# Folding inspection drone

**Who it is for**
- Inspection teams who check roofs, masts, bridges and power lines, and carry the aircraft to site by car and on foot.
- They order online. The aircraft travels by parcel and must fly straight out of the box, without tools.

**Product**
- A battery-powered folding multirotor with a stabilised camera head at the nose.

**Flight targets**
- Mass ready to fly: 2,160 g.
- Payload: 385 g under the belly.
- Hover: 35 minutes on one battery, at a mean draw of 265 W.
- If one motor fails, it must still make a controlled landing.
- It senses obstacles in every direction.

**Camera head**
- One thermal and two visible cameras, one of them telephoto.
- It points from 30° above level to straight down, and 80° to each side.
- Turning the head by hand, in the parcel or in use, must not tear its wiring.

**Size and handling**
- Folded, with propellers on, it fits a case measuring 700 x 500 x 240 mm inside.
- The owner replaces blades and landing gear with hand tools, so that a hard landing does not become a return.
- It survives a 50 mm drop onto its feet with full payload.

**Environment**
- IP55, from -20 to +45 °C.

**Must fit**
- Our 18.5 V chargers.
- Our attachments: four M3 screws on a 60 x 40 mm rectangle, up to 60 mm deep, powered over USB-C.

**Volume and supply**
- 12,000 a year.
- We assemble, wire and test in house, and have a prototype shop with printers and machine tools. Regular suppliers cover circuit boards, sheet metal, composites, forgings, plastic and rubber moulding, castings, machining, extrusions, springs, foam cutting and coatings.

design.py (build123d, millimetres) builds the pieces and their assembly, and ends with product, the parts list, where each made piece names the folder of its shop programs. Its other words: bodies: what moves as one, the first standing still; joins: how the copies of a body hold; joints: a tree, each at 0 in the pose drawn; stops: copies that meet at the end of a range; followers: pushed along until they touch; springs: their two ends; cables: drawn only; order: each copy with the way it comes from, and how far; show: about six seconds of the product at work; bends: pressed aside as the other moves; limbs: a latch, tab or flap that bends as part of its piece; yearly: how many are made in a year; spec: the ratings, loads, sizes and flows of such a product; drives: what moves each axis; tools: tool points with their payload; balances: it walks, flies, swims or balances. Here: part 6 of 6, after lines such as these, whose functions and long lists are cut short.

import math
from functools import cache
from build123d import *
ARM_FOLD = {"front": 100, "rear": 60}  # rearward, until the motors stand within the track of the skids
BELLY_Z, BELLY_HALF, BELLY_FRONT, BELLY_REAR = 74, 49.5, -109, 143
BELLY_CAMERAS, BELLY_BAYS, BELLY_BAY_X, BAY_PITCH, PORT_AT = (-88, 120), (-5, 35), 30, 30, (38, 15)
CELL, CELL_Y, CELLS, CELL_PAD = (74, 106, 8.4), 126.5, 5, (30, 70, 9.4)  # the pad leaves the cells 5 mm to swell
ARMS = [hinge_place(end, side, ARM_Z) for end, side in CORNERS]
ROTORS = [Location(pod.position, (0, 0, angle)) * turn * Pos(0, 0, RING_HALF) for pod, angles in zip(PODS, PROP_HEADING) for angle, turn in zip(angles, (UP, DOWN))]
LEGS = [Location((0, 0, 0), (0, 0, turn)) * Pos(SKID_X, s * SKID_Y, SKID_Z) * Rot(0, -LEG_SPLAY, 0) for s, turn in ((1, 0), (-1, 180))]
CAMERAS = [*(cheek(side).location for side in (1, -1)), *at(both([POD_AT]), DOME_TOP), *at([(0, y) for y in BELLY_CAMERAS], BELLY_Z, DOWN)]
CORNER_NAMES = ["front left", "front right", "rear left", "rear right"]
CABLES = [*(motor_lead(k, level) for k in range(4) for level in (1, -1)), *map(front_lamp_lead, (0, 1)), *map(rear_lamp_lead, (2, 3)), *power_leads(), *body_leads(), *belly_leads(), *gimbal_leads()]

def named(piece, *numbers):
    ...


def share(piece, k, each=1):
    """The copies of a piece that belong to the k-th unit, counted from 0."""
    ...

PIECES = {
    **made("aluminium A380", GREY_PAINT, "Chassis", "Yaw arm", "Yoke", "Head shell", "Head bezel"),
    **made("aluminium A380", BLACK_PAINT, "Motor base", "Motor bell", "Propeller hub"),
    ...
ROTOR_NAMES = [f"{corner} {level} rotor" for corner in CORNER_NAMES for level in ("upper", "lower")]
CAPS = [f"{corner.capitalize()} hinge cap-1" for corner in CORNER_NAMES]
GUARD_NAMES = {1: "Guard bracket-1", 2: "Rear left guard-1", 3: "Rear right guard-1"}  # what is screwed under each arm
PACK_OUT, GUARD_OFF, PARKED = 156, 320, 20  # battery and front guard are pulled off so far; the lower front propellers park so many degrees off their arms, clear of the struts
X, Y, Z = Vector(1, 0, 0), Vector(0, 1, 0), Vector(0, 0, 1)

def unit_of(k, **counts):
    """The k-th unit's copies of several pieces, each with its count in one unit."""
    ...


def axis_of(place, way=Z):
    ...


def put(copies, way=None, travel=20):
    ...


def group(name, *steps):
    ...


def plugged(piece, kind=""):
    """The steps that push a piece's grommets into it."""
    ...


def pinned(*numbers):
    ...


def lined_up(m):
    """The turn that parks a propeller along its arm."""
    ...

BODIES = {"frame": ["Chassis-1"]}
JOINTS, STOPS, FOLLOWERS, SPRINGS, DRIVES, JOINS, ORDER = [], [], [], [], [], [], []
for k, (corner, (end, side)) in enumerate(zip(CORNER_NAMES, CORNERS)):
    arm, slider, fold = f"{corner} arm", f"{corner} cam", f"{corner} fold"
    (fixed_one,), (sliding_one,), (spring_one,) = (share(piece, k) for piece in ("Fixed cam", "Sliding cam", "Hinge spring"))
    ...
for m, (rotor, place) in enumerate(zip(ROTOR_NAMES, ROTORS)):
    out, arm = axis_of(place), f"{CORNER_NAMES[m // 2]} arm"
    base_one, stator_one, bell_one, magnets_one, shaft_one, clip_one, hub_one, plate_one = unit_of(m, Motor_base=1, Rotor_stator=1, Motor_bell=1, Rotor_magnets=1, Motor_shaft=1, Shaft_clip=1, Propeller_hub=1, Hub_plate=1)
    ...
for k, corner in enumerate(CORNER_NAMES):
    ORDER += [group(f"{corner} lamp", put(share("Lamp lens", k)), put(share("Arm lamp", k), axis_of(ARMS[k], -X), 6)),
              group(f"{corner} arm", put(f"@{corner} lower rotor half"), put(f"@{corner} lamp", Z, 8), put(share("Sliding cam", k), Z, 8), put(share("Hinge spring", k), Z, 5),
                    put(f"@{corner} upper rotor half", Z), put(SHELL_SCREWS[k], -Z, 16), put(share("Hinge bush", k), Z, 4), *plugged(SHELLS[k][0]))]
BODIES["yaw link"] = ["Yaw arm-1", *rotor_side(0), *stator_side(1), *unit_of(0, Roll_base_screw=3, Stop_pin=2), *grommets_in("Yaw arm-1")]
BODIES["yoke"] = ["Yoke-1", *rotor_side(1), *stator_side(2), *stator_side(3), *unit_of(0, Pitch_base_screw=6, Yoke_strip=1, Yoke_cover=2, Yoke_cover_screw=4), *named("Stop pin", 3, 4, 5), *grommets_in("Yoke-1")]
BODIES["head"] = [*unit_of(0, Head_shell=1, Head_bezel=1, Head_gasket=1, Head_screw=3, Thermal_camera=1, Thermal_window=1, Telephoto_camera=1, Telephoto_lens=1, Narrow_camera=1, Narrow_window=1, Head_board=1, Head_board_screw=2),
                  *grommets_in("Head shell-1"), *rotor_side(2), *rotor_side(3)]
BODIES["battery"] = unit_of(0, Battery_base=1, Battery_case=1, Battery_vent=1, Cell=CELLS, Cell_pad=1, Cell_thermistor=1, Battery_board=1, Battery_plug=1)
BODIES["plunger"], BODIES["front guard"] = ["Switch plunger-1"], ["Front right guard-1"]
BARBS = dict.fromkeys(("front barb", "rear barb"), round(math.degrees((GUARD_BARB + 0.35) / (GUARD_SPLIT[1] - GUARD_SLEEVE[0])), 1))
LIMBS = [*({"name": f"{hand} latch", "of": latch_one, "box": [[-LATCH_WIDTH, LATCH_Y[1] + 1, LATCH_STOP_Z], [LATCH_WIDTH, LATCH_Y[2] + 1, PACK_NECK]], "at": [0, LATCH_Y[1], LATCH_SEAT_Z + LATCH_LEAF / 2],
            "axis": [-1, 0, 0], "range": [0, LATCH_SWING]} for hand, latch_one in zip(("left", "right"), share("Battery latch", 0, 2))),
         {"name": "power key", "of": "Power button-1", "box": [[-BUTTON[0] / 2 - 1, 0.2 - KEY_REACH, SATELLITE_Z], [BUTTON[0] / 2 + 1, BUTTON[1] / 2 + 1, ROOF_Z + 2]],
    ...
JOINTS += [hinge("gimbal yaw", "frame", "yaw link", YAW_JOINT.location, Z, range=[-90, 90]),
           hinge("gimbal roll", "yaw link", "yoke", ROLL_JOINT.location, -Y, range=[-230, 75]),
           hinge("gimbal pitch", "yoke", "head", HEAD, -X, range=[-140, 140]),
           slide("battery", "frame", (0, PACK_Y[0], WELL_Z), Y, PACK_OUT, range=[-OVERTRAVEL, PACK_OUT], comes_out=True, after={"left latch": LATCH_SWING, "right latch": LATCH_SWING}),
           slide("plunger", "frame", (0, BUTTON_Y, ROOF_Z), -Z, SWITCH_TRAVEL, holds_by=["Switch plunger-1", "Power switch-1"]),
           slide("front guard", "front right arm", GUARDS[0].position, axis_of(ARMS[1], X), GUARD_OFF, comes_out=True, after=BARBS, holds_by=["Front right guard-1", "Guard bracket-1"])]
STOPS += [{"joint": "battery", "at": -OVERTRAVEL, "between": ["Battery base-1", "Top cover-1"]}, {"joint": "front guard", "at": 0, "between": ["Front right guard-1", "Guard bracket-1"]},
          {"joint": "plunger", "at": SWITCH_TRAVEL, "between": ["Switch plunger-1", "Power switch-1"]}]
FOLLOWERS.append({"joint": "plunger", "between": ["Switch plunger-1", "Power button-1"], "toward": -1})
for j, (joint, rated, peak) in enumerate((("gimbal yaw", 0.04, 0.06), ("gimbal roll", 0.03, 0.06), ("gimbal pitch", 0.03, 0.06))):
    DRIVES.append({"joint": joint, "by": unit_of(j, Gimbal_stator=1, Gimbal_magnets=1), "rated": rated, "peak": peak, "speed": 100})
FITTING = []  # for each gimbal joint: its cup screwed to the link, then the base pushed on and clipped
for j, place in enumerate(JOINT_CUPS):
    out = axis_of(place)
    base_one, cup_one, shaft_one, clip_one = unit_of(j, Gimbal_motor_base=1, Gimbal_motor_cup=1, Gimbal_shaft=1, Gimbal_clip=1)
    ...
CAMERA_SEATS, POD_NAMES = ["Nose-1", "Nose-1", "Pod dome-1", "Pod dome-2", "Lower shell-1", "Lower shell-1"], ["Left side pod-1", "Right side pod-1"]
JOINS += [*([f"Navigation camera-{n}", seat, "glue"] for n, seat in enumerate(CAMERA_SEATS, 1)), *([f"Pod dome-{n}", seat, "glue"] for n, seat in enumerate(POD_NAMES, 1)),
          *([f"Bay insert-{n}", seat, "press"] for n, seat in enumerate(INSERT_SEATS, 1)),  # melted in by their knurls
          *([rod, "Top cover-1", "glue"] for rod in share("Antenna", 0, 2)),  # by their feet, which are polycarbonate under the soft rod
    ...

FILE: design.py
def camera_in(n):
    return put(unit_of(n, Navigation_camera=1, Fisheye_lens=1), axis_of(CAMERAS[n]), 13)


ORDER += [
    group("bezel", put("Head bezel-1"), put(["Thermal camera-1", "Thermal window-1"], Y, 36), put(["Telephoto camera-1", "Telephoto lens-1"], Y, 36), put(["Narrow camera-1", "Narrow window-1"], Y, 36),
          put("Head board-1", Y, 5), put(share("Head board screw", 0, 2), Y, 7)),
    group("head", put("Head shell-1"), *plugged("Head shell-1"), *FITTING[2], *FITTING[3], put("Head gasket-1", -Y, 5), put("@bezel", -Y, 40), put(share("Head screw", 0, 3), Y, 28)),
    group("yoke", put("Yoke-1"), *pinned(3, 4, 5), *FITTING[1], put("@head", -Z, 45), put(share("Pitch base screw", 0, 3), X, 7), put(share("Pitch base screw", 1, 3), -X, 7),
          *plugged("Yoke-1"), put("Yoke strip-1", -Y, 5),
          *(put(copies, way, 7) for k, way in enumerate((X, -X)) for copies in (share("Yoke cover", k), share("Yoke cover screw", k, 2)))),
    group("gimbal", put("Yaw arm-1"), *pinned(1, 2), *plugged("Yaw arm-1"), *FITTING[0], put("@yoke", -Y, 70), put(share("Roll base screw", 0, 3), Y, 10)),
    group("nose floor", put("Nose floor-1"), put(share("Damper", 0, 4), Z, 5), put("Gimbal plate-1", Z, 6), *plugged("Gimbal plate-1"), put("@gimbal", -Z, 50), put(share("Yaw base screw", 0, 3), Z, 6),
          put("Gimbal board-1", Z, 10), put(share("Gimbal board screw", 0, 2), Z, 8), put("Side seal-1", X, 4), put("Side seal-2", -X, 4), put("Nose seal-1", Z, 15)),
    group("satellite board", put("Satellite board-1"), put("Patch antenna-1", Z, 5), put(["Power switch-1", "Switch plunger-1"], Z, 5)),
    *(group(f"{hand} pod", put(POD_NAMES[n]), put(share("Bay insert", 2 + n, 2), -Z, 6), put(share("Pod dome", n), Z, 8), camera_in(2 + n)) for n, hand in enumerate(("left", "right"))),
    group("nose", put("Nose-1"), camera_in(0), camera_in(1), put("Beacon-1", Y, 10)),
    group("upper shell", put("Top cover-1"), *plugged("Top cover-1", "Lead"), put("Louvre membrane-1", -X, 5), put("Louvre membrane-2", X, 5), put(share("Rail membrane", 0, 4), -Z, 22),
          put(share("Battery latch", 0, 2), Z, 10), put(share("Latch screw", 0, 2), Z, 10), put("@nose", -Y, 16), put(share("Nose screw", 0, 2), -Z, 60), put("Power button-1", -Z, 80), put("@satellite board", -Z, 80), put(share("Satellite screw", 0, 4), -Z, 70),
          put(["@left pod"], Z, 60), put(["@right pod"], Z, 60), put(share("Pod screw", 0, 4), -Z, 32), put(share("Antenna", 0, 2), Z, 18)),
    group("main board", put("Main board-1"), put("Processor module-1", -Z, 5), put("Inertial pad-1", Z, 5), put("Inertial board-1", Z, 5)),
    group("lower shell", put("Lower shell-1"), put(share("Bay insert", 0, 4), -Z, 6), camera_in(4), camera_in(5), put("Service port-1", Z, 35), put("Fan-1", Z, 30), put(share("Fan screw", 0, 2), Z, 32),
          put("Air duct-1", Z, 32), *plugged("Air duct-1"), put("Sink gasket-1", Z, 12)),
    group("heat sink", put("Heat sink-1"), put("Fin pack-1", -Z, 5)),
    *(group(f"leg {n + 1}", put(share("Skid tee", n)), put(share("Skid", n), Y, 125), put(share("Strut", n), axis_of(leg), 35), put(share("Leg socket", n), axis_of(leg), 22),
            *(put(cap_one, axis_of(leg, Y * -s), 24) for cap_one, s in zip(share("Skid cap", n, 2), (1, -1)))) for n, leg in enumerate(LEGS)),
    group("cell stack", put("Cell-1"), *(put(f"Cell-{n + 1}", Z, 12) for n in range(1, CELLS)), put("Battery board-1", -Y, 8), put("Cell thermistor-1", X, 3)),
    group("battery", put("Battery base-1"), put("Battery vent-1", Z, 12), put("@cell stack", Z, 12), put("Cell pad-1", Z, 5), put("Battery plug-1", Z, 10), put("Battery case-1", Z, 52)),
    group("battery socket", put("Battery socket-1"), put("Feed fuse-1", -Y, 5), put(share("Socket mount", 0, 2), Z, 6), put(share("Socket sleeve", 0, 2), Z, 6)),
    put("Chassis-1"), put(share("Fixed cam", 0, 4), Z, 4),
    *(step for k, corner in enumerate(CORNER_NAMES) for step in (put(f"@{corner} arm", Z, 60), put(share("Hinge pin", k), Z, 36), put(CAPS[k], Z, 36), put(share("Cap screw", k, 2), -Z))),
    put(share("Side fairing", 0, 2), Z, 5), put("Shell gasket-1", Z, 45), put(unit_of(0, Front_harness_seal=2, Rear_harness_seal=2), Z, 36),
    put(share("Drive board", 0, 2), Z, 35), put(share("Board screw", 0, 8), Z, 10), put("@battery socket", Z, 15), put(share("Socket screw", 0, 2), Z, 12),
    put("@main board", -Z, 14), put(named("Board screw", 9, 10), -Z, 8), put("Thermal pad-1", -Z, 5), put("@heat sink", -Z, 8), put(share("Sink screw", 0, 4), -Z, 28),
    put("@nose floor", Z, 110), put(share("Floor screw", 0, 2), Z, 45), put("@upper shell", Z, 70), put(share("Cover screw", 0, 6), -Z), put(named("Cover screw", 7, 8), -Z, 22), *plugged("Top cover-1", "Lamp"), put("Plug gasket-1", Y, 5),
    put("Shell gasket-2", -Z, 30), put("@lower shell", -Z, 35), put(share("Shell screw", 0, 4), -Z, 38),
    *(step for n in range(2) for step in (put(f"@leg {n + 1}", -Z, 10), put(share("Leg screw", n, 2), -Z, 12))),
    *(step for k in (1, 2, 3) for step in (put(GUARD_NAMES[k], -Z, 50), put(share("Guard screw", k - 1, 2), -Z, 12))),
    *(step for m, rotor in enumerate(ROTOR_NAMES) for step in (put(f"@{rotor} propeller", axis_of(ROTORS[m]), 10), put(share("Hub screw", m, 2), axis_of(ROTORS[m]), 14))),
    put("Front right guard-1", axis_of(ARMS[1], X), 90), put("Port cover-1", -Z, 5), put("@battery", Y, PACK_OUT),
]

product = {
    "name": "Folding inspection drone",
    "yearly": 12000,
    "pieces": PIECES,
    "bodies": BODIES,
    "joins": JOINS,
    "joints": JOINTS,
    "stops": STOPS,
    "followers": FOLLOWERS,
    "springs": SPRINGS,
    "limbs": LIMBS,
    "bends": [["Port cover-1", "Service port-1"]],  # the soft bung peels out of the socket
    "drives": DRIVES,
    "tools": [{"on": "Lower shell-1", "at": [0, sum(BELLY_BAYS) / 2, BELLY_Z], "payload_kg": 0.385}],
    "balances": True,
    "cables": CABLES,
    "order": ORDER,
    "show": [{"move": {"gimbal pitch": -30, **{rotor: 360 for rotor in ROTOR_NAMES}}, "seconds": 1},
             {"move": {"gimbal yaw": 50, "gimbal pitch": -90, "gimbal roll": 20, **{rotor: 1440 for rotor in ROTOR_NAMES}}, "seconds": 1.5, "steady": True},
             {"move": {"gimbal yaw": -50, "gimbal pitch": 45, "gimbal roll": -25, **{rotor: 2520 for rotor in ROTOR_NAMES}}, "seconds": 1.5, "steady": True},
             {"move": {"gimbal yaw": 0, "gimbal pitch": 0, "gimbal roll": 0, **{rotor: 2880 + lined_up(m) for m, rotor in enumerate(ROTOR_NAMES)}} | BARBS, "seconds": 1},
             {"move": {f"{corner} fold": ARM_FOLD["rear"] for corner in CORNER_NAMES[2:]} | {"front guard": GUARD_OFF}, "seconds": 0.8},
             {"move": {f"{corner} fold": ARM_FOLD["front"] for corner in CORNER_NAMES[:2]} | dict.fromkeys(BARBS, 0), "seconds": 0.8}],
    "spec": {"grams": 2160, "volts": 18.5, "watts": 265, "run_hours": 35 / 60, "ip": 55},
}
